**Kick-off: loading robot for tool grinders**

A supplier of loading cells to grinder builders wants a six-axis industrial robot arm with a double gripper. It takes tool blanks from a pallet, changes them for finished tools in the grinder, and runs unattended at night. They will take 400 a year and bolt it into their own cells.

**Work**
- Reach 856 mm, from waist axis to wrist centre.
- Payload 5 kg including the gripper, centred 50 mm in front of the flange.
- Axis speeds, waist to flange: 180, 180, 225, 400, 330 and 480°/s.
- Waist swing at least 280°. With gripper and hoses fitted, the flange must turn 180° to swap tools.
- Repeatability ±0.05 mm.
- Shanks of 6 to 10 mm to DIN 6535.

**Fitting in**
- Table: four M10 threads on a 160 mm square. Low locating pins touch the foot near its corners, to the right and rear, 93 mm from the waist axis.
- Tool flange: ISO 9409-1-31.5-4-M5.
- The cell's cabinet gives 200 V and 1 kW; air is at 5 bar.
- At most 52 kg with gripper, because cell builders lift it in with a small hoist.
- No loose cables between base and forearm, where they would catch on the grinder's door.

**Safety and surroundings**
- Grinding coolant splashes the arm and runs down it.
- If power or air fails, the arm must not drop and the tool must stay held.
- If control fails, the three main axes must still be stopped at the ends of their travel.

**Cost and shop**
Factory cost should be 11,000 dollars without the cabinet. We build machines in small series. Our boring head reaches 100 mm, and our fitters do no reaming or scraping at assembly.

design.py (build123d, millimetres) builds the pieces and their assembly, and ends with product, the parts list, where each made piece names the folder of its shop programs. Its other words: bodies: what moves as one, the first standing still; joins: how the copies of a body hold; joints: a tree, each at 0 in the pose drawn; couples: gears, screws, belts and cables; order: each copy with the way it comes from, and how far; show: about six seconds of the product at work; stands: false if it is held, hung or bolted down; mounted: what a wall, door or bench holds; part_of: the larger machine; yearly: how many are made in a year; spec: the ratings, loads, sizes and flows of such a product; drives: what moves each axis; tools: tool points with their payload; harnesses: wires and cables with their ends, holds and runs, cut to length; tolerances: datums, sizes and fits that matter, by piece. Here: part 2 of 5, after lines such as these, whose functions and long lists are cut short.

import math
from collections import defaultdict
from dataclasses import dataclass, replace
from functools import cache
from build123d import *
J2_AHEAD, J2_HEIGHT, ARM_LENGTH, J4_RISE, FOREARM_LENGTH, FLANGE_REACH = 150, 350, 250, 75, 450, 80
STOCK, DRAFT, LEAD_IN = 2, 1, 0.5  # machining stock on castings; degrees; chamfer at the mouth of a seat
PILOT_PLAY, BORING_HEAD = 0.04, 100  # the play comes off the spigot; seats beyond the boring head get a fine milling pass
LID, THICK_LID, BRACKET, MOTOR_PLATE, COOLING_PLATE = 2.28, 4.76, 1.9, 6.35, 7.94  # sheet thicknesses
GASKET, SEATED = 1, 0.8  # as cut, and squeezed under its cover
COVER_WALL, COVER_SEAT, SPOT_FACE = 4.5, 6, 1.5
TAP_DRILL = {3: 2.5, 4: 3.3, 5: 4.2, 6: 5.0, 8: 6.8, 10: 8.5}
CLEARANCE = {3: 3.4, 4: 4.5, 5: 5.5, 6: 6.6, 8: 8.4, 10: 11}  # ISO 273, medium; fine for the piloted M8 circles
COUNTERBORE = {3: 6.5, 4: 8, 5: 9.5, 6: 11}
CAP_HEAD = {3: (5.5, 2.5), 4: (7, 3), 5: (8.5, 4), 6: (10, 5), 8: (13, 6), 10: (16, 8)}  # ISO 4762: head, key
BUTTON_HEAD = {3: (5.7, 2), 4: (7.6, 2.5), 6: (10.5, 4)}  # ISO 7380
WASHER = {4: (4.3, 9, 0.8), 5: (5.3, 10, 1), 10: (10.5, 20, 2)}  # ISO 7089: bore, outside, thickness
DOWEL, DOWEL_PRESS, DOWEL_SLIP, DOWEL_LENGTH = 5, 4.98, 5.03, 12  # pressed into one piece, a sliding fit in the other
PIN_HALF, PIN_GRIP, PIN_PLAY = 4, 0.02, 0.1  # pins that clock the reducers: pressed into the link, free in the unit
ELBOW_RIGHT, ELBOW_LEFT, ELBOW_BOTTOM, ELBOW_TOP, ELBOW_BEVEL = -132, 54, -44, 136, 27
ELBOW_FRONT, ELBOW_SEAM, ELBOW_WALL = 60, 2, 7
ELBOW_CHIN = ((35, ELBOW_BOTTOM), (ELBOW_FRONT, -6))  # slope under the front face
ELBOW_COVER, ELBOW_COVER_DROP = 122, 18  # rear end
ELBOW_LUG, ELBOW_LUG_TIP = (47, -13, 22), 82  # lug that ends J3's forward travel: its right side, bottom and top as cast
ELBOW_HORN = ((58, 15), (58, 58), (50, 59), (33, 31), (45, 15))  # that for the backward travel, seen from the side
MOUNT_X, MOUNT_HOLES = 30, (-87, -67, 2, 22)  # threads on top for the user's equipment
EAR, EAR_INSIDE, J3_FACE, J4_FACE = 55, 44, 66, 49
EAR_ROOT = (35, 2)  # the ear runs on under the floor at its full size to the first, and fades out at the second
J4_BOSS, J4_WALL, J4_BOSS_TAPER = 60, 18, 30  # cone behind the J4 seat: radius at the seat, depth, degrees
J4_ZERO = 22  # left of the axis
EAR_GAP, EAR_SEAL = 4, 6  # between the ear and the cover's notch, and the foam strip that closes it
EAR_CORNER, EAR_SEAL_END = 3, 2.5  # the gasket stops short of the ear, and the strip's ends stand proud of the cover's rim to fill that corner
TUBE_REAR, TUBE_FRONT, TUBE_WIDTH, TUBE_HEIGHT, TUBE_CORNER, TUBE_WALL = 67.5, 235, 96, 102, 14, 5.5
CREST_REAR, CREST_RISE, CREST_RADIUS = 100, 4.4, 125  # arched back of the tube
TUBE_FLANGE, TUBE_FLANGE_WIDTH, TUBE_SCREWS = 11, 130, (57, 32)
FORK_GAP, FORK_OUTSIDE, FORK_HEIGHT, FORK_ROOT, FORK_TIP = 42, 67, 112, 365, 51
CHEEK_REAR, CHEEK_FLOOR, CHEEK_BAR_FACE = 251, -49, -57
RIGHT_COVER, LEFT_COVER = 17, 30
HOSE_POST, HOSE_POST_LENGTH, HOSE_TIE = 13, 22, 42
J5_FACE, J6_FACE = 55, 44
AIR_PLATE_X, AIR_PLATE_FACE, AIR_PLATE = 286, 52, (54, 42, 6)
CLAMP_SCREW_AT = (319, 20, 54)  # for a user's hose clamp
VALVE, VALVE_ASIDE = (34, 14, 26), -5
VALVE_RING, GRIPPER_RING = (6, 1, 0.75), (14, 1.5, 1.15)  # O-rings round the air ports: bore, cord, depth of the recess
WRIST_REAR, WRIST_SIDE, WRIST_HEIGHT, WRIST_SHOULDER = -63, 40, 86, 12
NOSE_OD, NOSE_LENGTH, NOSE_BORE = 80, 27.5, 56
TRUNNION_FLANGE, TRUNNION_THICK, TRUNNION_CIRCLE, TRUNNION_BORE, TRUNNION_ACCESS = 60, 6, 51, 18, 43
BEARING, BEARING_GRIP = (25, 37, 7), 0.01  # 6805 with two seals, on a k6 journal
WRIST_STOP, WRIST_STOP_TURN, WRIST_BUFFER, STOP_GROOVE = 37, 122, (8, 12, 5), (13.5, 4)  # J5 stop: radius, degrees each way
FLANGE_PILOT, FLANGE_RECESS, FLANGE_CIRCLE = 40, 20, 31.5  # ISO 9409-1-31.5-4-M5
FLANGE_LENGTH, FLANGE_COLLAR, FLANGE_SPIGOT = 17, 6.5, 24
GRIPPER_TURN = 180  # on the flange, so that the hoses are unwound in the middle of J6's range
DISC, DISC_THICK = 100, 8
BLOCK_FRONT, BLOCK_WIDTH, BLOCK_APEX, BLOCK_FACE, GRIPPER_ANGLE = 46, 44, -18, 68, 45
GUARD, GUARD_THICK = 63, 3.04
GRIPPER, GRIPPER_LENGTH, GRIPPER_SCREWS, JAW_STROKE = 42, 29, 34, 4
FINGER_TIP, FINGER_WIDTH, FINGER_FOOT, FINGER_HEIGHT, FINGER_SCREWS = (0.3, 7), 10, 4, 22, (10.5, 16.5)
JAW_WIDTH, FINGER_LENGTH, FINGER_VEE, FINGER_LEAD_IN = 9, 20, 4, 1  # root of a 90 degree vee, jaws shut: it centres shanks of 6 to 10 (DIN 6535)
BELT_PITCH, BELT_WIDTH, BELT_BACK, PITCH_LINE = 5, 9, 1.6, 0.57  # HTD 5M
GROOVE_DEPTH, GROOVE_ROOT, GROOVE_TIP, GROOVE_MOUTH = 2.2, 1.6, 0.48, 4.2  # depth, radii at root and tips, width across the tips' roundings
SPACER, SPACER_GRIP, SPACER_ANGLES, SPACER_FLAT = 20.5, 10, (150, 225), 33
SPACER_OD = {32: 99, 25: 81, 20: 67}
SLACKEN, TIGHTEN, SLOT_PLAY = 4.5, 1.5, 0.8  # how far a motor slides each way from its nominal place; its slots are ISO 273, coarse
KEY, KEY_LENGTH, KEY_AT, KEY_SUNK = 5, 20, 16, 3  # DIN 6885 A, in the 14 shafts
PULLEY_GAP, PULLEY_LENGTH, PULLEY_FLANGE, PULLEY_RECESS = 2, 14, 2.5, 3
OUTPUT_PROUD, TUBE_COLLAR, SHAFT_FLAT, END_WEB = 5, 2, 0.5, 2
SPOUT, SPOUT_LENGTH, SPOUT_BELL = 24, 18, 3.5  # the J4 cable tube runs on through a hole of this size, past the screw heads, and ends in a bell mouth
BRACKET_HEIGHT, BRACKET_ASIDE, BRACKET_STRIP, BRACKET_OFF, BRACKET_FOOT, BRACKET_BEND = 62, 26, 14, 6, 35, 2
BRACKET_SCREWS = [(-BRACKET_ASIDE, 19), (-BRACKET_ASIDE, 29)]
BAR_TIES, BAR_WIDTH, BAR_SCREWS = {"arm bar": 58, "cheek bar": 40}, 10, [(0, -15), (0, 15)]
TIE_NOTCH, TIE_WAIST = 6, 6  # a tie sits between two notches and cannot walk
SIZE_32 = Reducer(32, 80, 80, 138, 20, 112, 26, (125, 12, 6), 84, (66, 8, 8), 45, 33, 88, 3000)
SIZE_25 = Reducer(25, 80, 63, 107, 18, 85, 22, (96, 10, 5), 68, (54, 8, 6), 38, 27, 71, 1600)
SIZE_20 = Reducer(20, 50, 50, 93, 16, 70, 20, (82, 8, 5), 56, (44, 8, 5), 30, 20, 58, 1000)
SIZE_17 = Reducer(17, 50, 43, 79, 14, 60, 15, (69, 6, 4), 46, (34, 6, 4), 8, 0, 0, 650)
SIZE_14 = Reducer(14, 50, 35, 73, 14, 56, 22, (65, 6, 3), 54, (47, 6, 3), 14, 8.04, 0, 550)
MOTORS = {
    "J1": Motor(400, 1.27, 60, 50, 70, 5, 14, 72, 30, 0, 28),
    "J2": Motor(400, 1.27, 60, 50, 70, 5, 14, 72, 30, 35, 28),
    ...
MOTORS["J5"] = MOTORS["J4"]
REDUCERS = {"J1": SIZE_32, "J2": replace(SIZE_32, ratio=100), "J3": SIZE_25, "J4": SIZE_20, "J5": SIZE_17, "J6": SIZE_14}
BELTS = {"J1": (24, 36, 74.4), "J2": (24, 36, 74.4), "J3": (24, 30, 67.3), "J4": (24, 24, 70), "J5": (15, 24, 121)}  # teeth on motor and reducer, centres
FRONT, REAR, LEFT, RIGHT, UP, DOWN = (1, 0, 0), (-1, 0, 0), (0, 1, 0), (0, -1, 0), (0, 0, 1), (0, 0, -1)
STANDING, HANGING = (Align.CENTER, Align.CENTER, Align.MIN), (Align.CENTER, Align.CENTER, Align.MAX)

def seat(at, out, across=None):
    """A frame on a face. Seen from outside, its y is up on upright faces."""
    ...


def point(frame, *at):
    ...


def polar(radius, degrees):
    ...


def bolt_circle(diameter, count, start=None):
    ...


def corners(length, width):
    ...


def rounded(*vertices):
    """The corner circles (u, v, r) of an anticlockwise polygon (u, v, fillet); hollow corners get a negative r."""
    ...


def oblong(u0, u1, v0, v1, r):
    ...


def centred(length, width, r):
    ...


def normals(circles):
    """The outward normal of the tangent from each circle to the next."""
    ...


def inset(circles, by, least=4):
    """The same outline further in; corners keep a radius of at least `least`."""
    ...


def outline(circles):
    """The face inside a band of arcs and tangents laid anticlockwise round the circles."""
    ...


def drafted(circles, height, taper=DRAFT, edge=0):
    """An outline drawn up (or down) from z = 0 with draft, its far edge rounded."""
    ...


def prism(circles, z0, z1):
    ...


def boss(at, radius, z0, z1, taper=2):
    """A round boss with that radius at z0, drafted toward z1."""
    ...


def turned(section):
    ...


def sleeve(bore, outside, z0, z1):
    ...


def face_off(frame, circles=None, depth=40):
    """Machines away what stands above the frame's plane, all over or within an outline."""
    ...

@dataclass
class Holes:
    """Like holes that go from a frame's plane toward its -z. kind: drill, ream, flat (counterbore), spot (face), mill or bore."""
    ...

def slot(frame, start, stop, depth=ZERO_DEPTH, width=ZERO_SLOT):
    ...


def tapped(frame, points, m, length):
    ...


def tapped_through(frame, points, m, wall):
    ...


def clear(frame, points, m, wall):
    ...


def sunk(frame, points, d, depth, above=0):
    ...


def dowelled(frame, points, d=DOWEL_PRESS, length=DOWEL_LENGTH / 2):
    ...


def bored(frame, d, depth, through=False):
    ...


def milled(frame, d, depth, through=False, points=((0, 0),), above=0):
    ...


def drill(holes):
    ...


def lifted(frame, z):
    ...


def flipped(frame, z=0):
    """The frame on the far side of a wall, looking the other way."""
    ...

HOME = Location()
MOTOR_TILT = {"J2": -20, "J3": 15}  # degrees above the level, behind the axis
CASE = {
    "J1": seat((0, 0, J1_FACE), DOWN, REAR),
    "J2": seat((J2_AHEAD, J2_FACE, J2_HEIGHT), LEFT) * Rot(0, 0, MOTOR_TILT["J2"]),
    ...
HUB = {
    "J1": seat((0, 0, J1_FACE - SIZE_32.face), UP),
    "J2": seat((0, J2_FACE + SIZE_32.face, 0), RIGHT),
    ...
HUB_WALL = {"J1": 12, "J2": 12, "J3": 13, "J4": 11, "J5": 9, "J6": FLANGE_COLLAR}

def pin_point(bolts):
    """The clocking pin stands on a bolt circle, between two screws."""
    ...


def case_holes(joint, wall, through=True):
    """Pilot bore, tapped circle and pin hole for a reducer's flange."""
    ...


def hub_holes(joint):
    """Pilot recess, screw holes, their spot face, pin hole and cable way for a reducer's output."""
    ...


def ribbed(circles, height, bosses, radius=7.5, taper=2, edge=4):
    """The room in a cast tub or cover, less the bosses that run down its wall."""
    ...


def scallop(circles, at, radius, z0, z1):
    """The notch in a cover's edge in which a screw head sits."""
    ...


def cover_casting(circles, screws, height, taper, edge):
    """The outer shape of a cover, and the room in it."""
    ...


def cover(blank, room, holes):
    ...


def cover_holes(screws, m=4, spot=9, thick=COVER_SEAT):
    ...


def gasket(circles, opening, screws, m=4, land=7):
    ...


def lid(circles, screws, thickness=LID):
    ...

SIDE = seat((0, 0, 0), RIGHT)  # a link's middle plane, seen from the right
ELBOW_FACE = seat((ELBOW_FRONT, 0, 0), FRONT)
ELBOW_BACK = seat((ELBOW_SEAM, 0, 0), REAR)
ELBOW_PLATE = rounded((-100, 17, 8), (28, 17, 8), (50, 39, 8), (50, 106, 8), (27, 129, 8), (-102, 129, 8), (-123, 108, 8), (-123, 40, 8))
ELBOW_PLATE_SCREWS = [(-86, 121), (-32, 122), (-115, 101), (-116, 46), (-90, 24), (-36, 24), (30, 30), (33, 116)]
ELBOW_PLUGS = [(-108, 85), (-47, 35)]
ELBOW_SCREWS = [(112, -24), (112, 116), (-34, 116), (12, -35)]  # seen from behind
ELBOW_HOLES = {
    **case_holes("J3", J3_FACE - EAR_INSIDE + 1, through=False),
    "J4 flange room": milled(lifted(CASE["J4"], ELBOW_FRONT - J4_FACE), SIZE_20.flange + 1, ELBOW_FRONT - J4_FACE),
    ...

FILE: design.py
def elbow_section(side=1, top=ELBOW_TOP):
    """The housing's cross-section, seen from the front (side 1) or from behind (-1)."""
    points = [(ELBOW_RIGHT + ELBOW_BEVEL, ELBOW_BOTTOM), (ELBOW_LEFT, ELBOW_BOTTOM), (ELBOW_LEFT, top - ELBOW_BEVEL), (ELBOW_LEFT - ELBOW_BEVEL, top),
              (ELBOW_RIGHT + ELBOW_BEVEL, top), (ELBOW_RIGHT, top - ELBOW_BEVEL), (ELBOW_RIGHT, ELBOW_BOTTOM + ELBOW_BEVEL)]
    return rounded(*[(side * u, v, 13) for u, v in points[::side]])


def elbow_chin(wall):
    (x0, z0), (x1, z1) = ELBOW_CHIN
    return Plane((x0, 0, z0), z_dir=(z0 - z1, 0, x1 - x0)).offset(wall)


@cache
def elbow_blank():
    parting = seat((0, 0, 0), FRONT)
    with BuildPart() as blank:
        add(parting * drafted(elbow_section(), ELBOW_FRONT - STOCK, edge=2))
        (x0, z0), (x1, z1) = ELBOW_CHIN
        side = rounded((-20, z0, 5), (x0, z0, 16), (x1, z1, 30), (x1, 2 * ELBOW_TOP, 5), (-20, 2 * ELBOW_TOP, 5))
        add(SIDE * prism(side, -2 * ELBOW_LEFT, -2 * ELBOW_RIGHT), mode=Mode.INTERSECT)
        add(lifted(ELBOW_FACE, -STOCK) * drafted(ELBOW_PLATE, 2 * STOCK, 2))
        add(seat((0, 0, 0), LEFT, DOWN) * boss((0, 0), EAR, EAR_INSIDE, J3_FACE + STOCK, 0))
        add(lifted(parting, 40) * drafted(oblong(ELBOW_LUG[0], J3_FACE + STOCK + 1, *ELBOW_LUG[1:], 3), ELBOW_LUG_TIP - 40))
        add(SIDE * prism(rounded(*[(*at, 2) for at in ELBOW_HORN]), -J3_FACE - STOCK, -ELBOW_LUG[0]))
        root = turned([(0, EAR_ROOT[1]), (-ELBOW_BOTTOM - 1, EAR_ROOT[1]), (EAR, EAR_ROOT[0]), (EAR, EAR_INSIDE), (0, EAR_INSIDE)])
        add((seat((0, 0, 0), LEFT, REAR) * root).split(Plane.YZ))
    return blank.part


@cache
def elbow_room():
    parting = seat((0, 0, 0), FRONT)
    with BuildPart() as room:
        add(parting * ribbed(inset(elbow_section(), ELBOW_WALL), ELBOW_FRONT - 12, [(-u, v) for u, v in ELBOW_SCREWS], 7, DRAFT, 3))
        split(bisect_by=elbow_chin(ELBOW_WALL))
        add([lifted(parting, MOUNT_X - 8) * boss((y, ELBOW_TOP - ELBOW_WALL), 8, 0, 30, -2) for y in MOUNT_HOLES], mode=Mode.SUBTRACT)
        add(CASE["J4"] * boss((0, 0), J4_BOSS, 0, -J4_WALL, J4_BOSS_TAPER), mode=Mode.SUBTRACT)
        add(seat((0, 0, 0), LEFT, DOWN) * boss((0, 0), EAR, EAR_INSIDE, J3_FACE, 0), mode=Mode.SUBTRACT)
        add(CASE["J4"] * boss((0, 0), SIZE_20.pilot / 2 - STOCK, -J4_WALL - 1, ELBOW_FRONT + STOCK - J4_FACE, 0))
        add(CASE["J3"] * boss((0, 0), SIZE_25.pilot / 2 - STOCK, STOCK, EAR_INSIDE - J3_FACE, 0))
    return room.part


def make_elbow_housing():
    with BuildPart() as piece:
        add(elbow_blank())
        face_off(ELBOW_BACK, depth=EAR + 5)
        add(seat((0, 0, 0), LEFT, DOWN) * boss((0, 0), EAR, EAR_INSIDE, J3_FACE + STOCK, 0))
        add(elbow_room(), mode=Mode.SUBTRACT)
        face_off(ELBOW_FACE, inset(ELBOW_PLATE, -2))
        face_off(CASE["J3"])
        drill(ELBOW_HOLES)
    return piece.part


EAR_NOTCH = seat((EAR_GAP - EAR_INSIDE, 0, ELBOW_SEAM - SEATED), REAR, UP)  # in the cover's frame
COVER_PLUG = seat((-19, ELBOW_TOP - 14, 80), LEFT, FRONT)  # closes the port for the leak test
ELBOW_COVER_HOLES = {**cover_holes(ELBOW_SCREWS, 5, 12, 10), "notch for the J3 ear": milled(lifted(EAR_NOTCH, 15), 2 * (EAR + EAR_GAP), 15),
                     "test port": tapped_through(lifted(COVER_PLUG, 1), [(0, 0)], 4, COVER_WALL + 2)}


@cache
def elbow_cover_casting():
    rim, end = elbow_section(-1), inset(elbow_section(-1, ELBOW_TOP - ELBOW_COVER_DROP), 2.5, 13)
    deep = ELBOW_COVER - COVER_WALL
    with BuildPart() as room:
        loft([outline(inset(rim, COVER_WALL)), Pos(0, 0, deep) * outline(inset(end, COVER_WALL))], ruled=True)
        fillet(room.faces().sort_by(Axis.Z)[-1].edges(), 7)
        add([boss(at, 11, 0, deep, -DRAFT) for at in ELBOW_SCREWS], mode=Mode.SUBTRACT)
    with BuildPart() as blank:
        loft([outline(rim), Pos(0, 0, ELBOW_COVER) * outline(end)], ruled=True)
        fillet(blank.faces().sort_by(Axis.Z)[-1].edges(), 11)
        add([scallop(rim, at, 6.5, 10 + SPOT_FACE, ELBOW_COVER + 1) for at in ELBOW_SCREWS], mode=Mode.SUBTRACT)
    return blank.part, room.part


def make_elbow_cover():
    return cover(*elbow_cover_casting(), ELBOW_COVER_HOLES)


def make_elbow_gasket():
    with BuildPart() as piece:
        add(gasket(elbow_section(-1), inset(elbow_section(-1), ELBOW_WALL), ELBOW_SCREWS, 5))
        with Locations((EAR_CORNER - EAR_INSIDE - 10, 0)):
            Box(20, 2 * (EAR + EAR_CORNER), 4 * GASKET, mode=Mode.SUBTRACT)
    return piece.part


def elbow_plate(thickness):
    with BuildPart() as piece:
        with BuildSketch():
            add(outline(ELBOW_PLATE))
            with Locations((0, J4_RISE)):
                Circle(SIZE_20.flange / 2 + 0.5, mode=Mode.SUBTRACT)
            with Locations(*ELBOW_PLATE_SCREWS):
                Circle(CLEARANCE[4] / 2, mode=Mode.SUBTRACT)
            with Locations(*ELBOW_PLUGS):
                Circle(CLEARANCE[6] / 2, mode=Mode.SUBTRACT)
        extrude(amount=thickness)
    return piece.part


def make_elbow_plate():
    return elbow_plate(LID)


def make_elbow_plate_gasket():
    return elbow_plate(GASKET)


# ================================================================ forearm
TUBE_END = seat((TUBE_FRONT, 0, 0), FRONT)
TUBE_POINTS = [(side * TUBE_SCREWS[0], k * TUBE_SCREWS[1]) for side in (1, -1) for k in (-1, 0, 1)]
TUBE_DOWELS = [(-TUBE_SCREWS[0], 16), (TUBE_SCREWS[0], 16)]
TUBE_HOLES = {
    **hub_holes("J4"),
    "flange screws": clear(TUBE_END, TUBE_POINTS, 5, TUBE_FLANGE),
    "dowels": Holes(TUBE_END, TUBE_DOWELS, DOWEL_SLIP, TUBE_FLANGE, "ream", through=True),
    "J4 zero": slot(seat((TUBE_REAR, 0, 0), REAR), (-J4_ZERO, TUBE_HEIGHT / 2 - 5), (-J4_ZERO, TUBE_HEIGHT / 2 + 2), 6),
}


@cache
def forearm_tube_blank():
    root, length = lifted(TUBE_END, -TUBE_FLANGE), CREST_REAR - TUBE_FRONT + TUBE_FLANGE
    arch = turned([(0, length), (CREST_RADIUS + length * math.tan(math.radians(DRAFT)), length, 6), (CREST_RADIUS, 0), (0, 0)])
    crest = root * (Pos(0, TUBE_HEIGHT / 2 + CREST_RISE - CREST_RADIUS) * arch & prism(oblong(-37, 37, 30, TUBE_HEIGHT, 2), length, 0))
    with BuildPart() as blank:
        add(lifted(TUBE_END, STOCK) * drafted(centred(TUBE_FLANGE_WIDTH, FORK_HEIGHT, 22), -TUBE_FLANGE - STOCK, 2))
        add(lifted(TUBE_END, -TUBE_FLANGE) * drafted(centred(TUBE_WIDTH, TUBE_HEIGHT, TUBE_CORNER), TUBE_REAR - STOCK - TUBE_FRONT + TUBE_FLANGE))
        back = blank.faces().filter_by(Axis.X).sort_by(Axis.X)[1]
        fillet(back.inner_wires()[0].edges(), 2)
        add(crest)
    return blank.part


@cache
def forearm_tube_room():
    floor = HUB["J4"].position.X + HUB_WALL["J4"] + STOCK
    return lifted(TUBE_END, STOCK) * drafted(inset(centred(TUBE_WIDTH, TUBE_HEIGHT, TUBE_CORNER), TUBE_WALL), floor - TUBE_FRONT - STOCK, edge=4)


def make_forearm_tube():
    with BuildPart() as piece:
        add(forearm_tube_blank())
        add(forearm_tube_room(), mode=Mode.SUBTRACT)
        face_off(TUBE_END)
        face_off(seat((TUBE_REAR, 0, 0), REAR))
        drill(TUBE_HOLES)
    return piece.part


FORK_LEFT = seat((0, FORK_OUTSIDE, 0), LEFT, FRONT)
FORK_RIGHT = seat((0, -FORK_GAP, 0), RIGHT)
CHEEK_SIDE = seat((0, -FORK_OUTSIDE, 0), RIGHT)
CHEEK_BAR = seat((366, CHEEK_BAR_FACE, 0), RIGHT)
AIR_SEAT = seat((AIR_PLATE_X, 0, AIR_PLATE_FACE), UP)
J5_AT = (FOREARM_LENGTH, 0)
J5_MOTOR_X = FOREARM_LENGTH - BELTS["J5"][2]
FORK_COVER = [(CHEEK_REAR + 25, -30, 24), (*J5_AT, FORK_TIP - 1), (CHEEK_REAR + 25, 30, 24)]
FORK_COVER_SCREWS = [(258.5, 0), (282, 47), (372, 45.5), (450, 43.5), (493.5, 0), (450, -43.5), (372, -45.5), (282, -47)]
CHEEK_SCREWS = [(268, -31), (352, -37), (352, 37), (268, 31)]
# The cheek centres itself on its bearing before it is screwed down. One dowel clocks it, in a slot that points at J5, so nothing forces it off that axis
CHEEK_DOWEL, CHEEK_FLOAT = (268, 0), 1
J5_PLATE_SCREWS = corners(56, 56)
AIR_SCREWS = corners(AIR_PLATE[0] - 8, AIR_PLATE[1] - 8)
VALVE_WINDOW = centred(38, 30, 5)
FORK_HOLES = {
    "J5 flange room": milled(lifted(CASE["J5"], J5_FACE - FORK_GAP), SIZE_17.flange + 1, J5_FACE - FORK_GAP),
    "J5 pilot": bored(CASE["J5"], SIZE_17.pilot, FORK_OUTSIDE - J5_FACE, through=True),
    "J5 flange screws": tapped_through(flipped(CASE["J5"], J5_FACE - FORK_OUTSIDE), bolt_circle(*SIZE_17.case_bolts[:2]), 4, FORK_OUTSIDE - J5_FACE),
    "J5 flange pin": case_holes("J5", 0)["J5 flange pin"],
    "J5 zero": slot(seat((FOREARM_LENGTH, FORK_GAP, 0), RIGHT), (0, 3 - SIZE_17.flange / 2), (0, -FORK_TIP - 3), 3),
    "tube screws": tapped(flipped(TUBE_END), TUBE_POINTS, 5, 10),
    "tube dowels": dowelled(flipped(TUBE_END), [(u, -v) for u, v in TUBE_DOWELS]),
    "cable way": milled(flipped(TUBE_END), 36, 12, through=True),
    "bracket screws": tapped(flipped(TUBE_END), BRACKET_SCREWS, 4, 7.5),
    "cheek screws": tapped(FORK_RIGHT, CHEEK_SCREWS, 5, 11),
    "cheek dowel": dowelled(FORK_RIGHT, [CHEEK_DOWEL]),
    "cover screws": tapped(FORK_LEFT, FORK_COVER_SCREWS, 4, 11),
    "motor plate screws": tapped_through(FORK_LEFT * Pos(J5_MOTOR_X - 8, 0), J5_PLATE_SCREWS, 4, 9),
    "air plate screws": tapped_through(AIR_SEAT, AIR_SCREWS, 3, 7),
    "clamp screw seat": Holes(lifted(Pos(*CLAMP_SCREW_AT), STOCK), [(0, 0)], 9, STOCK, "spot"),
    "clamp screw": tapped_through(Pos(*CLAMP_SCREW_AT), [(0, 0)], 4, 8),
}


@cache
def fork_blank():
    parting = seat((0, FORK_GAP, 0), RIGHT)
    rear, half = TUBE_FRONT - STOCK - 1.5, FORK_HEIGHT / 2
    heel = [(rear + 2.5, half - 2.5, 2.5), (rear + 2.5, 2.5 - half, 2.5)]
    with BuildPart() as blank:
        add(parting * drafted([*heel, (FORK_ROOT - 14, 14 - half, 14), (FORK_ROOT - 14, half - 14, 14)], 2 * FORK_GAP + STOCK))
        add(parting * drafted(inset([*heel, (FORK_ROOT - 14, 14 - half, 14), (*J5_AT, FORK_TIP), (FORK_ROOT - 14, half - 14, 14)], 0, 22), FORK_GAP - FORK_OUTSIDE - STOCK))
        add(parting * boss(J5_AT, SIZE_17.pilot / 2 - 3, 0, FORK_GAP - FORK_OUTSIDE - STOCK, -2), mode=Mode.SUBTRACT)
        ear = drafted(oblong(rear + 1.5, CHEEK_REAR - 1, -2 * half, 2 * half, 2.5), TUBE_FLANGE_WIDTH / 2)
        add(lifted(FORK_RIGHT, STOCK) * ear & TUBE_END * prism(centred(TUBE_FLANGE_WIDTH, FORK_HEIGHT - 3.5, 23), -10, 30))
    return blank.part


@cache
def fork_room():
    inside = oblong(TUBE_FRONT + 12, FORK_ROOT - 7, -46, 46, 8)
    with BuildPart() as room:
        add(lifted(FORK_RIGHT, STOCK) * drafted(inside, 9 - FORK_GAP - FORK_OUTSIDE - STOCK, 0, 4))
        add(FORK_RIGHT * prism(oblong(240, 276, -56, 56, 7), -18, STOCK), mode=Mode.SUBTRACT)  # unbroken land under the cheek's rear edge
        for side in (1, -1):
            for pad in (oblong(344, 364, 28, 52, 7), oblong(351, 364, 19, 40, 5)):
                add(FORK_RIGHT * prism([(u, side * v, r) for u, v, r in pad[::side]], -18, STOCK), mode=Mode.SUBTRACT)
        add(FORK_LEFT * prism(oblong(J5_MOTOR_X - 31, J5_MOTOR_X + 24, -22, 22, 4), -10, STOCK))
    return room.part


def make_fork():
    with BuildPart() as piece:
        add(fork_blank())
        add(fork_room(), mode=Mode.SUBTRACT)
        face_off(FORK_LEFT)
        face_off(FORK_RIGHT, oblong(CHEEK_REAR - 1, FORK_ROOT + 10, -70, 70, 2))
        face_off(flipped(TUBE_END))
        face_off(AIR_SEAT, centred(AIR_PLATE[0] + 2, AIR_PLATE[1] + 2, 5))
        add(AIR_SEAT * prism(VALVE_WINDOW, -8, 0), mode=Mode.SUBTRACT)
        drill(FORK_HOLES)
    return piece.part


CHEEK_INSIDE = flipped(FORK_RIGHT)
CHEEK_HOLES = {
    "bearing seat": bored(CHEEK_INSIDE * Pos(*J5_AT), BEARING[1], BEARING[2] + 1.3),
    "trunnion way": milled(CHEEK_INSIDE * Pos(*J5_AT), BEARING[1] - 3, 13, through=True),
    "screw holes": clear(CHEEK_INSIDE, CHEEK_SCREWS, 5, -CHEEK_FLOOR - FORK_GAP),
    "dowel slot": slot(CHEEK_INSIDE * Pos(*CHEEK_DOWEL), (-CHEEK_FLOAT, 0), (CHEEK_FLOAT, 0), DOWEL_LENGTH / 2 + 1, DOWEL + PIN_PLAY),
    "screw seats": sunk(seat((0, CHEEK_FLOOR - 3, 0), RIGHT), CHEEK_SCREWS, 10, 3, above=3),
    "cover screws": tapped(CHEEK_SIDE, FORK_COVER_SCREWS, 4, 11),
    "cable bar screws": tapped(CHEEK_BAR, BAR_SCREWS, 4, 8),
}


@cache
def cheek_blank():
    rim, deep = lifted(CHEEK_SIDE, STOCK), FORK_OUTSIDE + STOCK + CHEEK_FLOOR - 3
    floor = lifted(rim, -deep)
    with BuildPart() as room:
        add(rim * ribbed(inset(FORK_COVER, 5.5), -deep, FORK_COVER_SCREWS, 6, edge=3))
        add(floor * boss(J5_AT, 26, 0, 3, 20), mode=Mode.SUBTRACT)
        add(floor * Pos(CHEEK_BAR.position.X, 0) * drafted(centred(14, 44, 6), CHEEK_FLOOR - 3 - CHEEK_BAR_FACE + STOCK, 3), mode=Mode.SUBTRACT)
        add(floor * drafted(oblong(280, 349, -28, 28, 12), -15, 3))
    with BuildPart() as blank:
        add(lifted(FORK_RIGHT, -STOCK) * drafted(inset(FORK_COVER, -0.5), FORK_OUTSIDE - FORK_GAP + 2 * STOCK))
        add(room.part, mode=Mode.SUBTRACT)
    return blank.part


def make_fork_cheek():
    with BuildPart() as piece:
        add(cheek_blank())
        face_off(CHEEK_INSIDE)
        face_off(CHEEK_SIDE)
        face_off(CHEEK_BAR, centred(18, 48, 3), 4)
        with BuildSketch(CHEEK_INSIDE):
            SlotArc(Edge.make_circle(WRIST_STOP, Plane(J5_AT), 180 - WRIST_STOP_TURN, 180 + WRIST_STOP_TURN), STOP_GROOVE[0])
        extrude(amount=-STOP_GROOVE[1], mode=Mode.SUBTRACT)
        drill(CHEEK_HOLES)
    return piece.part


HOSE_CLAMP_AT = (284, 4)
LEFT_COVER_HOLES = cover_holes(FORK_COVER_SCREWS)
RIGHT_COVER_HOLES = {**LEFT_COVER_HOLES, "hose clamp screw": tapped_through(lifted(HOME, RIGHT_COVER), [HOSE_CLAMP_AT], 6, 9)}


@cache
def left_cover_casting():
    return cover_casting(FORK_COVER, FORK_COVER_SCREWS, LEFT_COVER, 10, 9)


@cache
def right_cover_casting():
    blank, hollow = cover_casting(FORK_COVER, FORK_COVER_SCREWS, RIGHT_COVER, 10, 8)
    with BuildPart() as room:
        add(hollow)
        add(boss(HOSE_CLAMP_AT, 8, RIGHT_COVER - COVER_WALL, RIGHT_COVER - 9, 10), mode=Mode.SUBTRACT)
    return blank, room.part


def make_belt_cover():
    return cover(*left_cover_casting(), LEFT_COVER_HOLES)


def make_cheek_cover():
    return cover(*right_cover_casting(), RIGHT_COVER_HOLES)


def make_fork_gasket():
    return gasket(FORK_COVER, inset(FORK_COVER, 5.5), FORK_COVER_SCREWS, land=6)


OUTLETS, TOOL_SOCKET_AT, VALVE_SCREWS = [(-5.5, VALVE_ASIDE), (5.5, VALVE_ASIDE)], (0, 9), [(-14, VALVE_ASIDE), (14, VALVE_ASIDE)]
AIR_TOP = lifted(HOME, AIR_PLATE[2])
AIR_PLATE_HOLES = {"screw holes": clear(AIR_TOP, AIR_SCREWS + VALVE_SCREWS, 3, AIR_PLATE[2]),
                   "outlets": tapped_through(AIR_TOP, OUTLETS, 5, AIR_PLATE[2]),
                   "tool socket": replace(tapped_through(AIR_TOP, [TOOL_SOCKET_AT], 8, AIR_PLATE[2]), d=7, fine_pitch=1)}


def make_air_plate():
    with BuildPart() as piece:
        with BuildSketch():
            RectangleRounded(*AIR_PLATE[:2], 4)
        extrude(amount=AIR_PLATE[2])
        drill(AIR_PLATE_HOLES)
    return piece.part


def make_air_plate_gasket():
    return gasket(centred(*AIR_PLATE[:2], 4), VALVE_WINDOW, AIR_SCREWS, 3, land=0)


# ================================================================ wrist
WRIST_BACK = seat((WRIST_REAR, 0, 0), REAR)
WRIST_RIGHT = seat((0, -WRIST_SIDE, 0), RIGHT)
TRUNNION_SEAT = lifted(WRIST_RIGHT, 1 - TRUNNION_THICK)
WRIST_LID = centred(2 * WRIST_SIDE - 1, WRIST_HEIGHT - 4, 12)
WRIST_ROOM = oblong(-25, 27, -35, 35, 8)  # seen from behind
WRIST_SCREWS = corners(67, 48)

WRIST_HOLES = {
    **hub_holes("J5"),
    **case_holes("J6", SIZE_14.depth + 1, through=False),
    "datum hole": Holes(HUB["J5"], [(0, 0)], 8, HUB_WALL["J5"] + STOCK, "ream", through=True),  # both recesses are bored true to it
    "trunnion recess": bored(WRIST_RIGHT, TRUNNION_FLANGE, TRUNNION_THICK - 1),
    "driver access": milled(TRUNNION_SEAT, TRUNNION_ACCESS, 9, through=True),
    "trunnion screws": tapped_through(TRUNNION_SEAT, bolt_circle(TRUNNION_CIRCLE, 4), 3, 8),
    "stop screw": tapped_through(WRIST_RIGHT, [(-WRIST_STOP, 0)], 5, 13),
    "lid screws": tapped(WRIST_BACK, WRIST_SCREWS, 4, 8),
    "J5 zero": slot(seat((0, WRIST_SIDE, 0), LEFT), (0, 12 - WRIST_HEIGHT / 2), (0, -WRIST_HEIGHT / 2 - 3), 3),
}


@cache
def wrist_blank():
    parting = seat((WRIST_SHOULDER, 0, 0), FRONT)
    square = centred(2 * (WRIST_SIDE + 2.5), WRIST_HEIGHT, 15)
    round_end = centred(NOSE_OD - 0.5, NOSE_OD - 0.5, NOSE_OD / 2 - 1)
    with BuildPart() as blank:
        loft([parting * outline(square), seat((J6_FACE + STOCK, 0, 0), FRONT) * outline(round_end)], ruled=True)
        add(parting * drafted(square, WRIST_REAR - STOCK - WRIST_SHOULDER))
    return blank.part


@cache
def wrist_room():
    with BuildPart() as room:
        add(lifted(WRIST_BACK, STOCK) * drafted(WRIST_ROOM, WRIST_REAR - STOCK - 24, 0, 7))
        add(CASE["J6"] * boss((0, 0), SIZE_14.pilot / 2 - 4, STOCK, -30, 0))
    return room.part


def make_wrist_body():
    with BuildPart() as piece:
        add(wrist_blank())
        add(wrist_room(), mode=Mode.SUBTRACT)
        for face in (WRIST_BACK, CASE["J6"], WRIST_RIGHT, seat((0, WRIST_SIDE, 0), LEFT)):
            face_off(face)
        drill(WRIST_HOLES)
    return piece.part


def make_wrist_lid():
    return lid(WRIST_LID, WRIST_SCREWS, THICK_LID)


def make_wrist_gasket():
    return gasket(WRIST_LID, centred(54, 70, 8), WRIST_SCREWS, land=0)


JOURNAL = (BEARING[0] + BEARING_GRIP) / 2
TRUNNION_SECTION = [(TRUNNION_BORE / 2, 0, 2), ((TRUNNION_FLANGE - PILOT_PLAY) / 2, 0, LEAD_IN), ((TRUNNION_FLANGE - PILOT_PLAY) / 2, TRUNNION_THICK, 0.3),
                    (JOURNAL + 1.7, TRUNNION_THICK), (JOURNAL + 1.7, 8), (JOURNAL, 8), (JOURNAL, 17, LEAD_IN), (TRUNNION_BORE / 2, 17, 2)]
TRUNNION_HOLES = {"counterbores": sunk(lifted(HOME, TRUNNION_THICK), bolt_circle(TRUNNION_CIRCLE, 4), COUNTERBORE[3], 3.2),
                  "screw holes": clear(lifted(HOME, TRUNNION_THICK), bolt_circle(TRUNNION_CIRCLE, 4), 3, TRUNNION_THICK)}


def make_trunnion():
    with BuildPart() as piece:
        add(turned(TRUNNION_SECTION))
        drill(TRUNNION_HOLES)
    return piece.part


NOSE_STEP = SIZE_14.height - 0.5
NOSE_SECTION = [(SIZE_14.flange / 2 + 0.1, 0, LEAD_IN), (NOSE_OD / 2, 0, 0.3), (NOSE_OD / 2, NOSE_LENGTH, 1.5), (NOSE_BORE / 2, NOSE_LENGTH, 0.3),
                (NOSE_BORE / 2, NOSE_STEP), (SIZE_14.flange / 2 + 0.1, NOSE_STEP)]
NOSE_HOLES = {"counterbores": sunk(lifted(HOME, NOSE_LENGTH), bolt_circle(*SIZE_14.case_bolts[:2]), COUNTERBORE[3], 4),
              "screw holes": clear(lifted(HOME, NOSE_LENGTH), bolt_circle(*SIZE_14.case_bolts[:2]), 3, NOSE_LENGTH - NOSE_STEP),
              "J6 zero": slot(lifted(HOME, NOSE_LENGTH), (3 - NOSE_BORE / 2, 0), (-NOSE_OD / 2 - 3, 0), 5),
              "pin hole": Holes(flipped(HOME, NOSE_STEP), pin_point(SIZE_14.case_bolts), SIZE_14.pin + PIN_PLAY, PIN_HALF + 1)}


def make_wrist_nose():
    with BuildPart() as piece:
        add(turned(NOSE_SECTION))
        drill(NOSE_HOLES)
    return piece.part


FLANGE_FACE = seat((0, 0, 0), FRONT)
FLANGE_POINTS, FLANGE_PIN = bolt_circle(FLANGE_CIRCLE, 4), [polar(FLANGE_CIRCLE / 2, 90 - GRIPPER_TURN)]
FLANGE_SECTION = [(0, -FLANGE_LENGTH - 2), ((FLANGE_SPIGOT - PILOT_PLAY) / 2, -FLANGE_LENGTH - 2, LEAD_IN), ((FLANGE_SPIGOT - PILOT_PLAY) / 2, -FLANGE_LENGTH),
                  (SIZE_14.output / 2, -FLANGE_LENGTH, 0.3), (SIZE_14.output / 2, FLANGE_COLLAR - FLANGE_LENGTH, 0.3), (FLANGE_PILOT / 2, FLANGE_COLLAR - FLANGE_LENGTH),
                  (FLANGE_PILOT / 2, 0, LEAD_IN), (FLANGE_RECESS / 2, 0, LEAD_IN), (FLANGE_RECESS / 2, -6), (0, -6)]
COLLAR_POINTS = bolt_circle(*SIZE_14.output_bolts[:2], 0)
FLANGE_HOLES = {"tool screws": tapped(HOME, FLANGE_POINTS, 5, 9), "tool dowel": dowelled(HOME, FLANGE_PIN, DOWEL),
                "output screws": clear(lifted(HOME, FLANGE_COLLAR - FLANGE_LENGTH), COLLAR_POINTS, 3, FLANGE_COLLAR),
                "output pin": Holes(Pos(0, 0, FLANGE_COLLAR - FLANGE_LENGTH) * Rot(0, 0, -90), pin_point(SIZE_14.output_bolts), SIZE_14.pin - PIN_GRIP, FLANGE_COLLAR, "ream", True),
                "J6 zero": slot(lifted(HOME, FLANGE_COLLAR - FLANGE_LENGTH), *[polar(SIZE_14.output / 2 + k, 270 - GRIPPER_TURN) for k in (-3, 3)])}


def make_tool_flange():
    with BuildPart() as piece:
        add(turned(FLANGE_SECTION))
        drill(FLANGE_HOLES)
    return piece.part


# ================================================================ belt stages
HOLLOW = ("J1", "J2", "J3", "J4")
BRACKET_TURN = {"J1": 0, "J2": 0, "J3": 80, "J4": -35}
SOCKET_TURN = {"J1": -90, "J2": 90, "J3": 180, "J4": 180}
TUBE_BORE = {32: 25, 25: 21, 20: 15}
PLATE_SCREWS = {32: (5, (60, 180, 300)), 25: (5, (65, 295)), 20: (4, (70, 180, 290))}  # thread, degrees from the motor; those of J3 lie behind the elbow's seam


def tip_radius(teeth):
    return teeth * BELT_PITCH / math.tau - PITCH_LINE


def toothed(teeth):
    """The circles of an HTD 5M outline: round roots, flanks that open outward, rounded tips."""
    tips, root = tip_radius(teeth) - GROOVE_TIP, tip_radius(teeth) - GROOVE_DEPTH + GROOVE_ROOT
    half = math.degrees(math.asin(GROOVE_MOUTH / 2 / tips))
    return [(*polar(radius, 360 * k / teeth + turn), r) for k in range(teeth) for radius, turn, r in ((tips, -half, GROOVE_TIP), (root, 0, -GROOVE_ROOT), (tips, half, GROOVE_TIP))]


def pulley_rim(joint):
    return round(tip_radius(BELTS[joint][1])) + 2


def pulley_section(joint):
    unit, rim, blank = REDUCERS[joint], pulley_rim(joint), round(tip_radius(BELTS[joint][1]) + 0.2, 1)
    return [(unit.shaft / 2, 0, 0.3), (rim, 0, 0.3), (rim, PULLEY_FLANGE, 0.3), (blank, PULLEY_FLANGE), (blank, PULLEY_LENGTH),
            (unit.bore / 2, PULLEY_LENGTH), (unit.bore / 2, PULLEY_RECESS), (unit.shaft / 2, PULLEY_RECESS)]


def pulley_holes(joint):
    unit = REDUCERS[joint]
    return {"screw holes": clear(lifted(HOME, PULLEY_LENGTH), bolt_circle((unit.shaft + unit.bore) / 2, 4), 3, PULLEY_LENGTH - PULLEY_RECESS)}


def hollow_pulley(joint):
    with BuildPart() as piece:
        add(turned(pulley_section(joint)))
        with BuildSketch(Plane.XY.offset(PULLEY_FLANGE)):
            Circle(pulley_rim(joint))
            add(outline(toothed(BELTS[joint][1])), mode=Mode.SUBTRACT)
        extrude(amount=PULLEY_LENGTH, mode=Mode.SUBTRACT)
        drill(pulley_holes(joint))
    return piece.part


def make_pulley_36():
    return hollow_pulley("J1")


def make_pulley_30():
    return hollow_pulley("J3")


def make_pulley_24():
    return hollow_pulley("J4")


def back_points(unit, angles=None):
    """Threads in a reducer's back: those of the motor plate, if no angles are given."""
    return [polar(unit.back_circle / 2, a) for a in angles or PLATE_SCREWS[unit.size][1]]


def spacer_bore(joint):
    return 2 * pulley_rim(joint) + 3


def spacer_holes(joint):
    unit, top = REDUCERS[joint], lifted(HOME, SPACER)
    return {"plate screws": clear(top, back_points(unit), PLATE_SCREWS[unit.size][0], SPACER),
            "counterbores": sunk(top, back_points(unit, SPACER_ANGLES), 6, SPACER - SPACER_GRIP),
            "screw holes": clear(top, back_points(unit, SPACER_ANGLES), 3, SPACER)}


def spacer(joint):
    """Horseshoe on the reducer's back. It passes the pilot bore, holds the belt's loop open toward the motor, and leads the motor's heat away."""
    outside, bore = SPACER_OD[REDUCERS[joint].size], spacer_bore(joint)
    with BuildPart() as piece:
        with BuildSketch() as shoe:
            Circle(outside / 2)
            with Locations((outside / 2, 0)):
                SlotCenterToCenter(outside, bore, mode=Mode.SUBTRACT)
            fillet(shoe.vertices().group_by(Axis.X)[-1], 1.5)
            if joint == "J3":  # clears the elbow's floor
                with Locations(Rot(0, 0, MOTOR_TILT[joint]) * Pos(0, SPACER_FLAT)):
                    Rectangle(outside, outside, align=(Align.CENTER, Align.MIN), mode=Mode.SUBTRACT)
        extrude(amount=SPACER)
        drill(spacer_holes(joint))
    return piece.part


def make_spacer_32():
    return spacer("J1")


def make_spacer_25():
    return spacer("J3")


def make_spacer_20():
    return spacer("J4")


def motor_plate_holes(joint):
    motor = MOTORS[joint]
    top = lifted(HOME, motor.plate)
    centre = top * Pos(BELTS[joint][2] if joint in HOLLOW else 8, 0)
    holes = {"motor pilot": bored(centre, motor.pilot, motor.plate, through=True),
             "motor screws": tapped_through(centre, bolt_circle(motor.circle, 4), motor.thread, motor.plate)}
    if joint in HOLLOW:
        holes["bracket screws"] = tapped_through(top * Rot(0, 0, BRACKET_TURN[joint]), BRACKET_SCREWS, 4, motor.plate)
    return holes


def motor_plate(joint):
    """Carries the motor; its slots let the belt on and tension it."""
    unit, motor, centres = REDUCERS[joint], MOTORS[joint], BELTS[joint][2]
    if joint in HOLLOW:
        m, slots, slack, half = PLATE_SCREWS[unit.size][0], back_points(unit), SLACKEN, motor.frame / 2
        lobes = [*[(*at, 8) for at in slots], *[(*at, 3) for at in back_points(unit, SPACER_ANGLES) * motor.large],
                 (*point(Rot(0, 0, BRACKET_TURN[joint]), *BRACKET_SCREWS[1], 0)[:2], 7), *[(centres + half - 5, side * (half - 4), 6) for side in (1, -1)]]
        lobes = sorted((a for a in lobes if all(math.dist(a[:2], b[:2]) >= b[2] - a[2] for b in lobes)), key=lambda c: math.atan2(c[1], c[0]))
        sides = normals(lobes)
        edge = [lobe for k, lobe in enumerate(lobes) if sides[k - 1].cross(sides[k]).Z > 0]
    else:
        m, slots, slack, edge = 4, J5_PLATE_SCREWS, TIGHTEN, centred(72, 70, 6)
    with BuildPart() as piece:
        with BuildSketch():
            add(outline(edge))
            with Locations(((slack - TIGHTEN) / 2, 0)):
                with Locations(*slots):
                    SlotCenterToCenter(slack + TIGHTEN, m + SLOT_PLAY, mode=Mode.SUBTRACT)
                if joint in HOLLOW:
                    SlotCenterToCenter(slack + TIGHTEN, unit.bore + 2, mode=Mode.SUBTRACT)
        extrude(amount=motor.plate)
        drill(motor_plate_holes(joint))
    return piece.part


def make_motor_plate_32():
    return motor_plate("J1")


def make_motor_plate_25():
    return motor_plate("J3")


def make_motor_plate_20():
    return motor_plate("J4")


def make_motor_plate_17():
    return motor_plate("J5")


def cable_tube_section(unit):
    """Lines the fast hollow shaft; its collar is trapped between the reducer's output and the link."""
    inside, outside, collar, end = TUBE_BORE[unit.size] / 2, unit.bore / 2 - 1, unit.bore / 2 + 3.9, -unit.depth - SPACER - 4.5
    spout, tip = SPOUT / 2 - 0.2, unit.face + SPOUT_LENGTH
    mouth = [(spout, unit.face), (spout, tip, 0.3), (inside, tip)] if unit is SIZE_20 else [(inside, unit.face, 1.5)]
    return [(inside, end, 0.8), (outside, end, 0.3), (outside, unit.face - TUBE_COLLAR), (collar, unit.face - TUBE_COLLAR, 0.3), (collar, unit.face, 0.3), *mouth]


def make_cable_tube_32():
    return turned(cable_tube_section(SIZE_32))


def make_cable_tube_25():
    return turned(cable_tube_section(SIZE_25))


def make_cable_tube_20():
    with BuildPart() as piece:
        add(turned(cable_tube_section(SIZE_20)))
        fillet(piece.edges().group_by(Axis.Z)[-1].sort_by(SortBy.RADIUS)[0], SPOUT_BELL)
    return piece.part


def bracket_flag(foot):
    """The upright of the cable bracket, from the height `foot`: a mast beside the axis, and on it a tongue with a head for the tie."""
    outer, inner, bar = -BRACKET_ASIDE - BRACKET_STRIP / 2, -BRACKET_ASIDE + BRACKET_STRIP / 2, BRACKET_HEIGHT - 16
    with BuildSketch() as flag:
        head = [(4, BRACKET_HEIGHT + 4), (7, BRACKET_HEIGHT + 4), (7, BRACKET_HEIGHT + 8)]
        Polygon((outer, foot), (inner, foot), (inner, bar), (4, bar), *head, *[(-u, v) for u, v in reversed(head)], (-4, bar + 10), (outer, bar + 10), align=None)
        fillet(flag.vertices().filter_by_position(Axis.Y, bar - 1, 200), 1.2)
    return flag.sketch


def make_cable_bracket():
    knee = BRACKET + BRACKET_BEND
    with BuildPart() as piece:
        with BuildSketch(Plane.YZ.offset(-BRACKET_ASIDE)):
            with Locations((BRACKET_OFF + knee, knee)):
                Circle(knee)
                Circle(BRACKET_BEND, mode=Mode.SUBTRACT)
                Rectangle(knee, knee, align=Align.MAX, mode=Mode.INTERSECT)
            with Locations((BRACKET_OFF + knee, 0)):
                Rectangle(BRACKET_FOOT - BRACKET_OFF - knee, BRACKET, align=Align.MIN)
        extrude(amount=BRACKET_STRIP / 2, both=True)
        extrude(Plane.XZ.offset(-BRACKET_OFF) * bracket_flag(knee), BRACKET, dir=LEFT)
        drill({"screws": clear(lifted(HOME, BRACKET), BRACKET_SCREWS, 4, BRACKET)})
    return piece.part


def tie_notches(*stations):
    with Locations(*[(x, side * (TIE_WAIST / 2 + 5)) for x in stations for side in (1, -1)]):
        RectangleRounded(TIE_NOTCH, 10, 1.5, mode=Mode.SUBTRACT)


def cable_bar(ties):
    with BuildPart() as piece:
        with BuildSketch() as cross:
            Rectangle(2 * ties + TIE_NOTCH + 10, BAR_WIDTH)
            Rectangle(12, 42)
            fillet(cross.vertices(), 3)
            tie_notches(-ties, ties)
            with Locations(*BAR_SCREWS):
                Circle(CLEARANCE[4] / 2, mode=Mode.SUBTRACT)
        extrude(amount=BRACKET)
    return piece.part


def make_cable_bar():
    return cable_bar(BAR_TIES["cheek bar"])


def make_plug_bar():
    return cable_bar(BAR_TIES["arm bar"])


def make_hose_holder():
    with BuildPart() as piece:
        with BuildSketch():
            add(outline([(0, 0, 8), (HOSE_TIE + 5, 0, 6)]))
            tie_notches(HOSE_TIE)
            Circle(CLEARANCE[6] / 2, mode=Mode.SUBTRACT)
        extrude(amount=THICK_LID)
    return piece.part


HOSE_POST_SECTION = [(CLEARANCE[6] / 2, 0), (HOSE_POST / 2, 0, 0.3), (HOSE_POST / 2, HOSE_POST_LENGTH, 0.3), (CLEARANCE[6] / 2, HOSE_POST_LENGTH)]


def make_hose_post():
    return turned(HOSE_POST_SECTION)


# ================================================================ gripper
SLANT = polar(1, GRIPPER_ANGLE)
GRIPPERS = [seat((BLOCK_APEX + BLOCK_FACE * SLANT[0], 0, side * BLOCK_FACE * SLANT[1]), (SLANT[0], 0, side * SLANT[1]), (0, side, 0)) for side in (-1, 1)]
GRIPPER_POINTS = bolt_circle(GRIPPER_SCREWS, 2, 48)
PASSAGE = 20  # air bore under the lower gripper
BLOCK_LEFT, BLOCK_RIGHT, BLOCK_BACK = seat((0, BLOCK_WIDTH / 2, 0), LEFT, UP), seat((0, -BLOCK_WIDTH / 2, 0), RIGHT), seat((DISC_THICK, 0, 0), REAR)
PORTS = [point(GRIPPERS[0], 0, 0, -PASSAGE)[::-2], (-28, 33)]  # on the left side; the second leads up to the upper gripper
RISER = GRIPPERS[1].position - Vector(PORTS[1][1], 0, PORTS[1][0])
SADDLE_SEAT, SADDLE_HEIGHT, SADDLE_SCREW = BLOCK_LEFT * Pos(19, 24) * Rot(0, 0, 155), 5, [(0, 9)]
SENSOR_BOXES = [BLOCK_RIGHT * Pos(25, side * 41) * Rot(0, 0, -side * GRIPPER_ANGLE) for side in (-1, 1)]
BOX_SCREWS = [(-7, 0), (7, 0)]
BALL_SEAT = Rot(0, 0, 200) * seat((DISC / 2, 0, DISC_THICK / 2), FRONT)
SPIGOT = (FLANGE_RECESS - PILOT_PLAY) / 2
DISC_SECTION = [(0, -3), (SPIGOT, -3, LEAD_IN), (SPIGOT, 0), (DISC / 2, 0, 0.5), (DISC / 2, DISC_THICK, 0.5), (SPIGOT, DISC_THICK), (SPIGOT, DISC_THICK + 3, LEAD_IN), (0, DISC_THICK + 3)]
DISC_HOLES = {"screw holes": clear(lifted(HOME, DISC_THICK), FLANGE_POINTS, 5, DISC_THICK),
              "dowel": Holes(lifted(HOME, DISC_THICK), FLANGE_PIN, DOWEL_SLIP, DISC_THICK, "ream", through=True),
              "setting ball": tapped(BALL_SEAT, [(0, 0)], 4, 8)}
BLOCK_HOLES = {"screw holes": clear(BLOCK_BACK, FLANGE_POINTS, 5, BLOCK_FRONT - DISC_THICK),
               "dowel": dowelled(BLOCK_BACK, [(-u, v) for u, v in FLANGE_PIN], DOWEL_SLIP),
               "pilot recess": bored(BLOCK_BACK, FLANGE_RECESS, 4),
               "gripper 1 air": Holes(GRIPPERS[0], [(0, 0)], 3, PASSAGE),
               "gripper 2 air": Holes(seat(GRIPPERS[1].position, RISER, LEFT), [(0, 0)], 8.5, RISER.length, above=5),
               "saddle screw": tapped(SADDLE_SEAT, SADDLE_SCREW, 3, 5),
               "air ports": Holes(BLOCK_LEFT, PORTS, TAP_DRILL[5], BLOCK_WIDTH / 2 + 2, thread=5, thread_depth=6)}
for number, (face, box) in enumerate(zip(GRIPPERS, SENSOR_BOXES), 1):
    BLOCK_HOLES[f"gripper {number} screws"] = tapped(face, GRIPPER_POINTS, 3, 8)
    BLOCK_HOLES[f"sensor box {number} screws"] = tapped(box, BOX_SCREWS, 3, 6.5)


def make_gripper_disc():
    with BuildPart() as piece:
        add(turned(DISC_SECTION))
        drill(DISC_HOLES)
    return piece.part


def block_profile():
    reach = BLOCK_APEX + BLOCK_FACE / SLANT[0]  # where the two gripper faces would meet
    half = [(DISC_THICK, 56, 2), (14, reach - 14, 2), (BLOCK_FRONT, reach - BLOCK_FRONT, 2)]
    return rounded(*[(x, -z, r) for x, z, r in half], *reversed(half))


def make_gripper_block():
    with BuildPart() as piece:
        add(BLOCK_RIGHT * prism(block_profile(), -BLOCK_WIDTH, 0))
        drill(BLOCK_HOLES)
    return piece.part


def make_front_plate():
    with BuildPart() as piece:
        with BuildSketch():
            Circle(GUARD / 2)
            Circle(9, mode=Mode.SUBTRACT)
            with Locations(*FLANGE_POINTS):
                Circle(CLEARANCE[5] / 2, mode=Mode.SUBTRACT)
        extrude(amount=GUARD_THICK)
    return piece.part


FINGER_HOLES = {"screw holes": clear(lifted(HOME, FINGER_FOOT), [(x, 0) for x in FINGER_SCREWS], 3, FINGER_FOOT)}


def finger_vee(radius):
    """The flanks of the vee, as two sides of a square centred beyond the gripper's axis."""
    return rounded(*[(FINGER_VEE - 8 + u, v, radius) for u, v in bolt_circle(16, 4, 0)])


def make_finger():
    """Centres a tool's shank in its vee, which has a lead-in at the tip."""
    with BuildPart() as piece:
        with BuildSketch():
            with Locations((FINGER_TIP[0], 0)):
                Rectangle(FINGER_LENGTH - FINGER_TIP[0], FINGER_WIDTH, align=(Align.MIN, Align.CENTER))
            RegularPolygon(FINGER_VEE, 4, mode=Mode.SUBTRACT)
        extrude(amount=FINGER_HEIGHT)
        add(Pos(0, 0, FINGER_HEIGHT - FINGER_LEAD_IN) * drafted(finger_vee(LEAD_IN), FINGER_LEAD_IN, -45), mode=Mode.SUBTRACT)
        with Locations((FINGER_TIP[1], 0, FINGER_FOOT)):
            Box(FINGER_LENGTH, FINGER_WIDTH, FINGER_HEIGHT, align=(Align.MIN, Align.CENTER, Align.MIN), mode=Mode.SUBTRACT)
        drill(FINGER_HOLES)
    return piece.part


# ================================================================ bought parts
def socket_head(section, key, top, depth):
    with BuildPart() as piece:
        add(turned(section))
        with BuildSketch(Plane.XY.offset(top)):
            RegularPolygon(key / 2, 6, major_radius=False)
        extrude(amount=-depth, mode=Mode.SUBTRACT)
    return piece.part


def cap_screw(m, length):
    head, key = CAP_HEAD[m]
    return socket_head([(0, -length), (m / 2, -length, min(0.12 * m, 0.6)), (m / 2, 0), (head / 2, 0), (head / 2, m, m / 10), (0, m)], key, m, 0.55 * m)


def button_screw(m, length):
    head, key = BUTTON_HEAD[m]
    high = 0.55 * m
    return socket_head([(0, -length), (m / 2, -length, min(0.12 * m, 0.6)), (m / 2, 0), (head / 2, 0), (head / 2, 0.15 * high), (0.45 * head, 0.45 * high),
                        (0.35 * head, 0.78 * high), (0.21 * head, high), (0, high)], key, high, 0.6 * high)


def washer(m):
    bore, outside, thick = WASHER[m]
    return sleeve(bore, outside, 0, thick)


def washer_screw(m, length):
    """Cap screw with a captive washer, which bears on z = 0."""
    _, outside, thick = WASHER[m]
    with BuildPart() as piece:
        add(Pos(0, 0, thick) * cap_screw(m, length))
        Cylinder(outside / 2, thick, align=STANDING)
    return piece.part


def set_screw(m, length):
    return socket_head([(0, -length), (m / 2, -length, min(0.12 * m, 0.6)), (m / 2, 0), (0, 0)], m / 2, 0, 0.55 * m)


def dowel(length, d=DOWEL):
    return turned([(0, 0), (d / 2, 0, d / 10), (d / 2, length, d / 10), (0, length)])


def parallel_key():
    with BuildPart() as piece:
        with BuildSketch():
            SlotOverall(KEY_LENGTH, KEY)
        extrude(amount=KEY)
    return piece.part


def buffer(pad):
    length, width, thick = pad.size
    top = lifted(HOME, thick)
    return with_holes(prism(centred(length, width, 1), 0, thick), clear(top, pad.screws, pad.thread, thick), sunk(top, pad.screws, COUNTERBORE[pad.thread], thick - pad.grip))


def o_ring(bore, cord):
    with BuildPart() as piece:
        Torus((bore + cord) / 2, cord / 2)
    return piece.part


def ring_recess(frame, points, bore, cord, depth):
    return sunk(frame, points, bore + 2 * cord, depth)


def plain_threads(frame, points, m, depth):
    """Tapped holes of a bought part."""
    return Holes(frame, points, m, depth, through=True, thread=m, thread_depth=depth)


def with_holes(shape, *holes):
    with BuildPart() as piece:
        add(shape)
        drill(dict(enumerate(holes)))
    return piece.part


def race(unit, play):
    """The vee of the crossed roller race, from its lower edge upward."""
    r, middle = unit.output / 2 + play, (bearing_floor(unit) + unit.height - 3) / 2
    return [(r, middle - 1.2), (r - 1.2, middle), (r, middle + 1.2)]


def bearing_floor(unit):
    return min(unit.face - 2 * unit.output_bolts[2] - 3, unit.height - 7)


def spline_threads(unit):
    back = flipped(HOME, -unit.depth)
    if unit is SIZE_14:
        return [plain_threads(back, bolt_circle(MOTORS["J6"].circle, 4), 4, 8)]
    if not unit.back_circle:
        return []
    return [plain_threads(back, back_points(unit), PLATE_SCREWS[unit.size][0], 12), plain_threads(back, back_points(unit, SPACER_ANGLES), 3, 8)]


def circular_spline(unit):
    r, hub, back = (unit.pilot - PILOT_PLAY) / 2, unit.shaft / 2 + 0.03, -unit.depth
    mouth = [(hub, back + 3), (15, back + 3), (15, back)] if unit is SIZE_14 else [(hub, back)]
    return with_holes(turned([*mouth, (r, back, LEAD_IN), (r, -5.2), (unit.pilot / 2 - 1.5, -5.2), (unit.pilot / 2 - 1.5, -2.5), (r, -2.5), (r, 0),
                              (unit.gear / 2 + 0.3, 0), (unit.gear / 2 + 0.3, back + 6), (hub, back + 6)]), *spline_threads(unit))


def pin_hole(unit, face, bolts):
    return sunk(face, pin_point(bolts), unit.pin + PIN_PLAY, PIN_HALF + 0.5)


def bearing_outer_ring(unit):
    circle, count, m = unit.case_bolts
    r, top, floor = unit.output / 2, lifted(HOME, unit.height), bearing_floor(unit) - 1
    ring = turned([(unit.gear / 2 + 0.8, 0), (unit.flange / 2, 0, 0.3), (unit.flange / 2, unit.height, LEAD_IN), (r + 2.5, unit.height), (r + 2.5, unit.height - 3),
                   (r + 0.04, unit.height - 3), *reversed(race(unit, 0.04)), (r + 0.04, floor), (unit.gear / 2 + 0.8, floor)])
    above = sunk(top, pin_point(unit.case_bolts), unit.pin - PIN_GRIP, PIN_HALF) if unit is SIZE_14 else sunk(top, bolt_circle(circle, count), COUNTERBORE[m], m + 0.5)
    return with_holes(ring, clear(top, bolt_circle(circle, count), m, unit.height), above, pin_hole(unit, flipped(HOME), unit.case_bolts))


def output_threads(unit):
    circle, count, m = unit.output_bolts
    return [plain_threads(lifted(HOME, unit.face), bolt_circle(circle, count), m, 2 * m + 1)]


def bearing_inner_ring(unit):
    r, floor, hole = (unit.output - PILOT_PLAY) / 2, bearing_floor(unit), unit.bore / 2
    recess, deep = (hole + 4, TUBE_COLLAR) if unit.back_circle else (FLANGE_SPIGOT / 2, 2.5)
    seal = [ring_recess(lifted(HOME, unit.face - 2), [(0, 0)], *GRIPPER_RING)] if unit is SIZE_14 else []
    return with_holes(turned([(hole, floor), (r, floor), *race(unit, -PILOT_PLAY / 2), (r, unit.face, LEAD_IN), (recess, unit.face),
                              (recess, unit.face - deep), (hole, unit.face - deep)]),
                      *output_threads(unit), pin_hole(unit, lifted(HOME, unit.face), unit.output_bolts), *seal)


def flexspline(unit):
    r, floor, rim = unit.gear / 2, bearing_floor(unit), 7 - unit.depth
    return turned([(r - 0.8, rim), (r, rim), (r, floor - 1.5), (r - 8, floor - 1.5), (r - 8, floor), (unit.shaft / 2 + 1, floor), (unit.shaft / 2 + 1, floor - 2.3), (r - 0.8, floor - 2.3)])


def shaft_threads(unit):
    end = flipped(HOME, -unit.depth - PULLEY_GAP - PULLEY_RECESS)
    return [plain_threads(end, bolt_circle((unit.shaft + unit.bore) / 2, 4), 3, 7)] if unit.back_circle else []


def wave_generator(unit):
    r, hole, cam, low = (unit.shaft - PILOT_PLAY) / 2, unit.bore / 2, unit.gear / 2 - 0.9, 7.5 - unit.depth
    end = -unit.depth - {SIZE_17: 21, SIZE_14: -3.5}.get(unit, PULLEY_GAP + PULLEY_RECESS)
    high = low + unit.gear / 7
    with BuildPart() as piece:
        add(turned([(hole, end), (r, end, 0.3), (r, low - 1.4), (r + 2, low - 1.4), (r + 2, low), (cam, low), (cam, high), (r, high), (r, 3), (hole, 3)]))
        drill(dict(enumerate(shaft_threads(unit))))
        if unit is SIZE_17:
            with Locations((unit.shaft / 2 - SHAFT_FLAT, 0, end)):
                Box(2, unit.shaft, 20, align=(Align.MIN, Align.CENTER, Align.MIN), mode=Mode.SUBTRACT)
        if unit is SIZE_14:  # its bore has the motor shaft's flat, and ends in a web that is screwed to the shaft's end
            add(sleeve(CLEARANCE[3], 2 * r, 3, 3 + END_WEB))
            with Locations((hole - SHAFT_FLAT, 0, end + 1)):
                Box(1, 5, 2 - end, align=(Align.MIN, Align.CENTER, Align.MIN))
    return piece.part


def lip_seal(unit):
    r, top = unit.output / 2, unit.height
    return turned([(r, top - 2.2), (r + 1.5, top - 1), (r + 1.5, top - 3), (r + 2.5, top - 3), (r + 2.5, top), (r + 1, top), (r, top - 1.2)])


def power_socket(motor):
    """The mouth of the power and brake socket."""
    rear = -motor.stator - motor.brake
    return seat((motor.frame / 2 + 8, 0, rear + 10), FRONT) if motor.large or motor.brake else seat((motor.frame / 2 + 3, 0, rear), DOWN, LEFT)


def encoder_socket(motor):
    rear = -motor.stator - motor.brake
    return seat((motor.frame / 2, 0, rear - 8), FRONT) if motor.large or motor.brake else seat((0, 0, rear - motor.encoder), DOWN, LEFT)


def motor_shell(motor, z0, z1, socket):
    with BuildPart() as shell:
        with BuildSketch(Plane.XY.offset(z0)):
            Rectangle(motor.frame, motor.frame)
            with Locations(*corners(motor.frame, motor.frame)):
                relief = motor.frame - motor.circle * SLANT[0] + CAP_HEAD[motor.thread][0] + 1.5
                RectangleRounded(relief, relief, 4, mode=Mode.SUBTRACT)
        extrude(amount=z1 - z0)
        if socket:
            with Locations(power_socket(motor)):
                Box(13, 8, 9 if motor.large or motor.brake else 12, align=HANGING)
    return shell.part
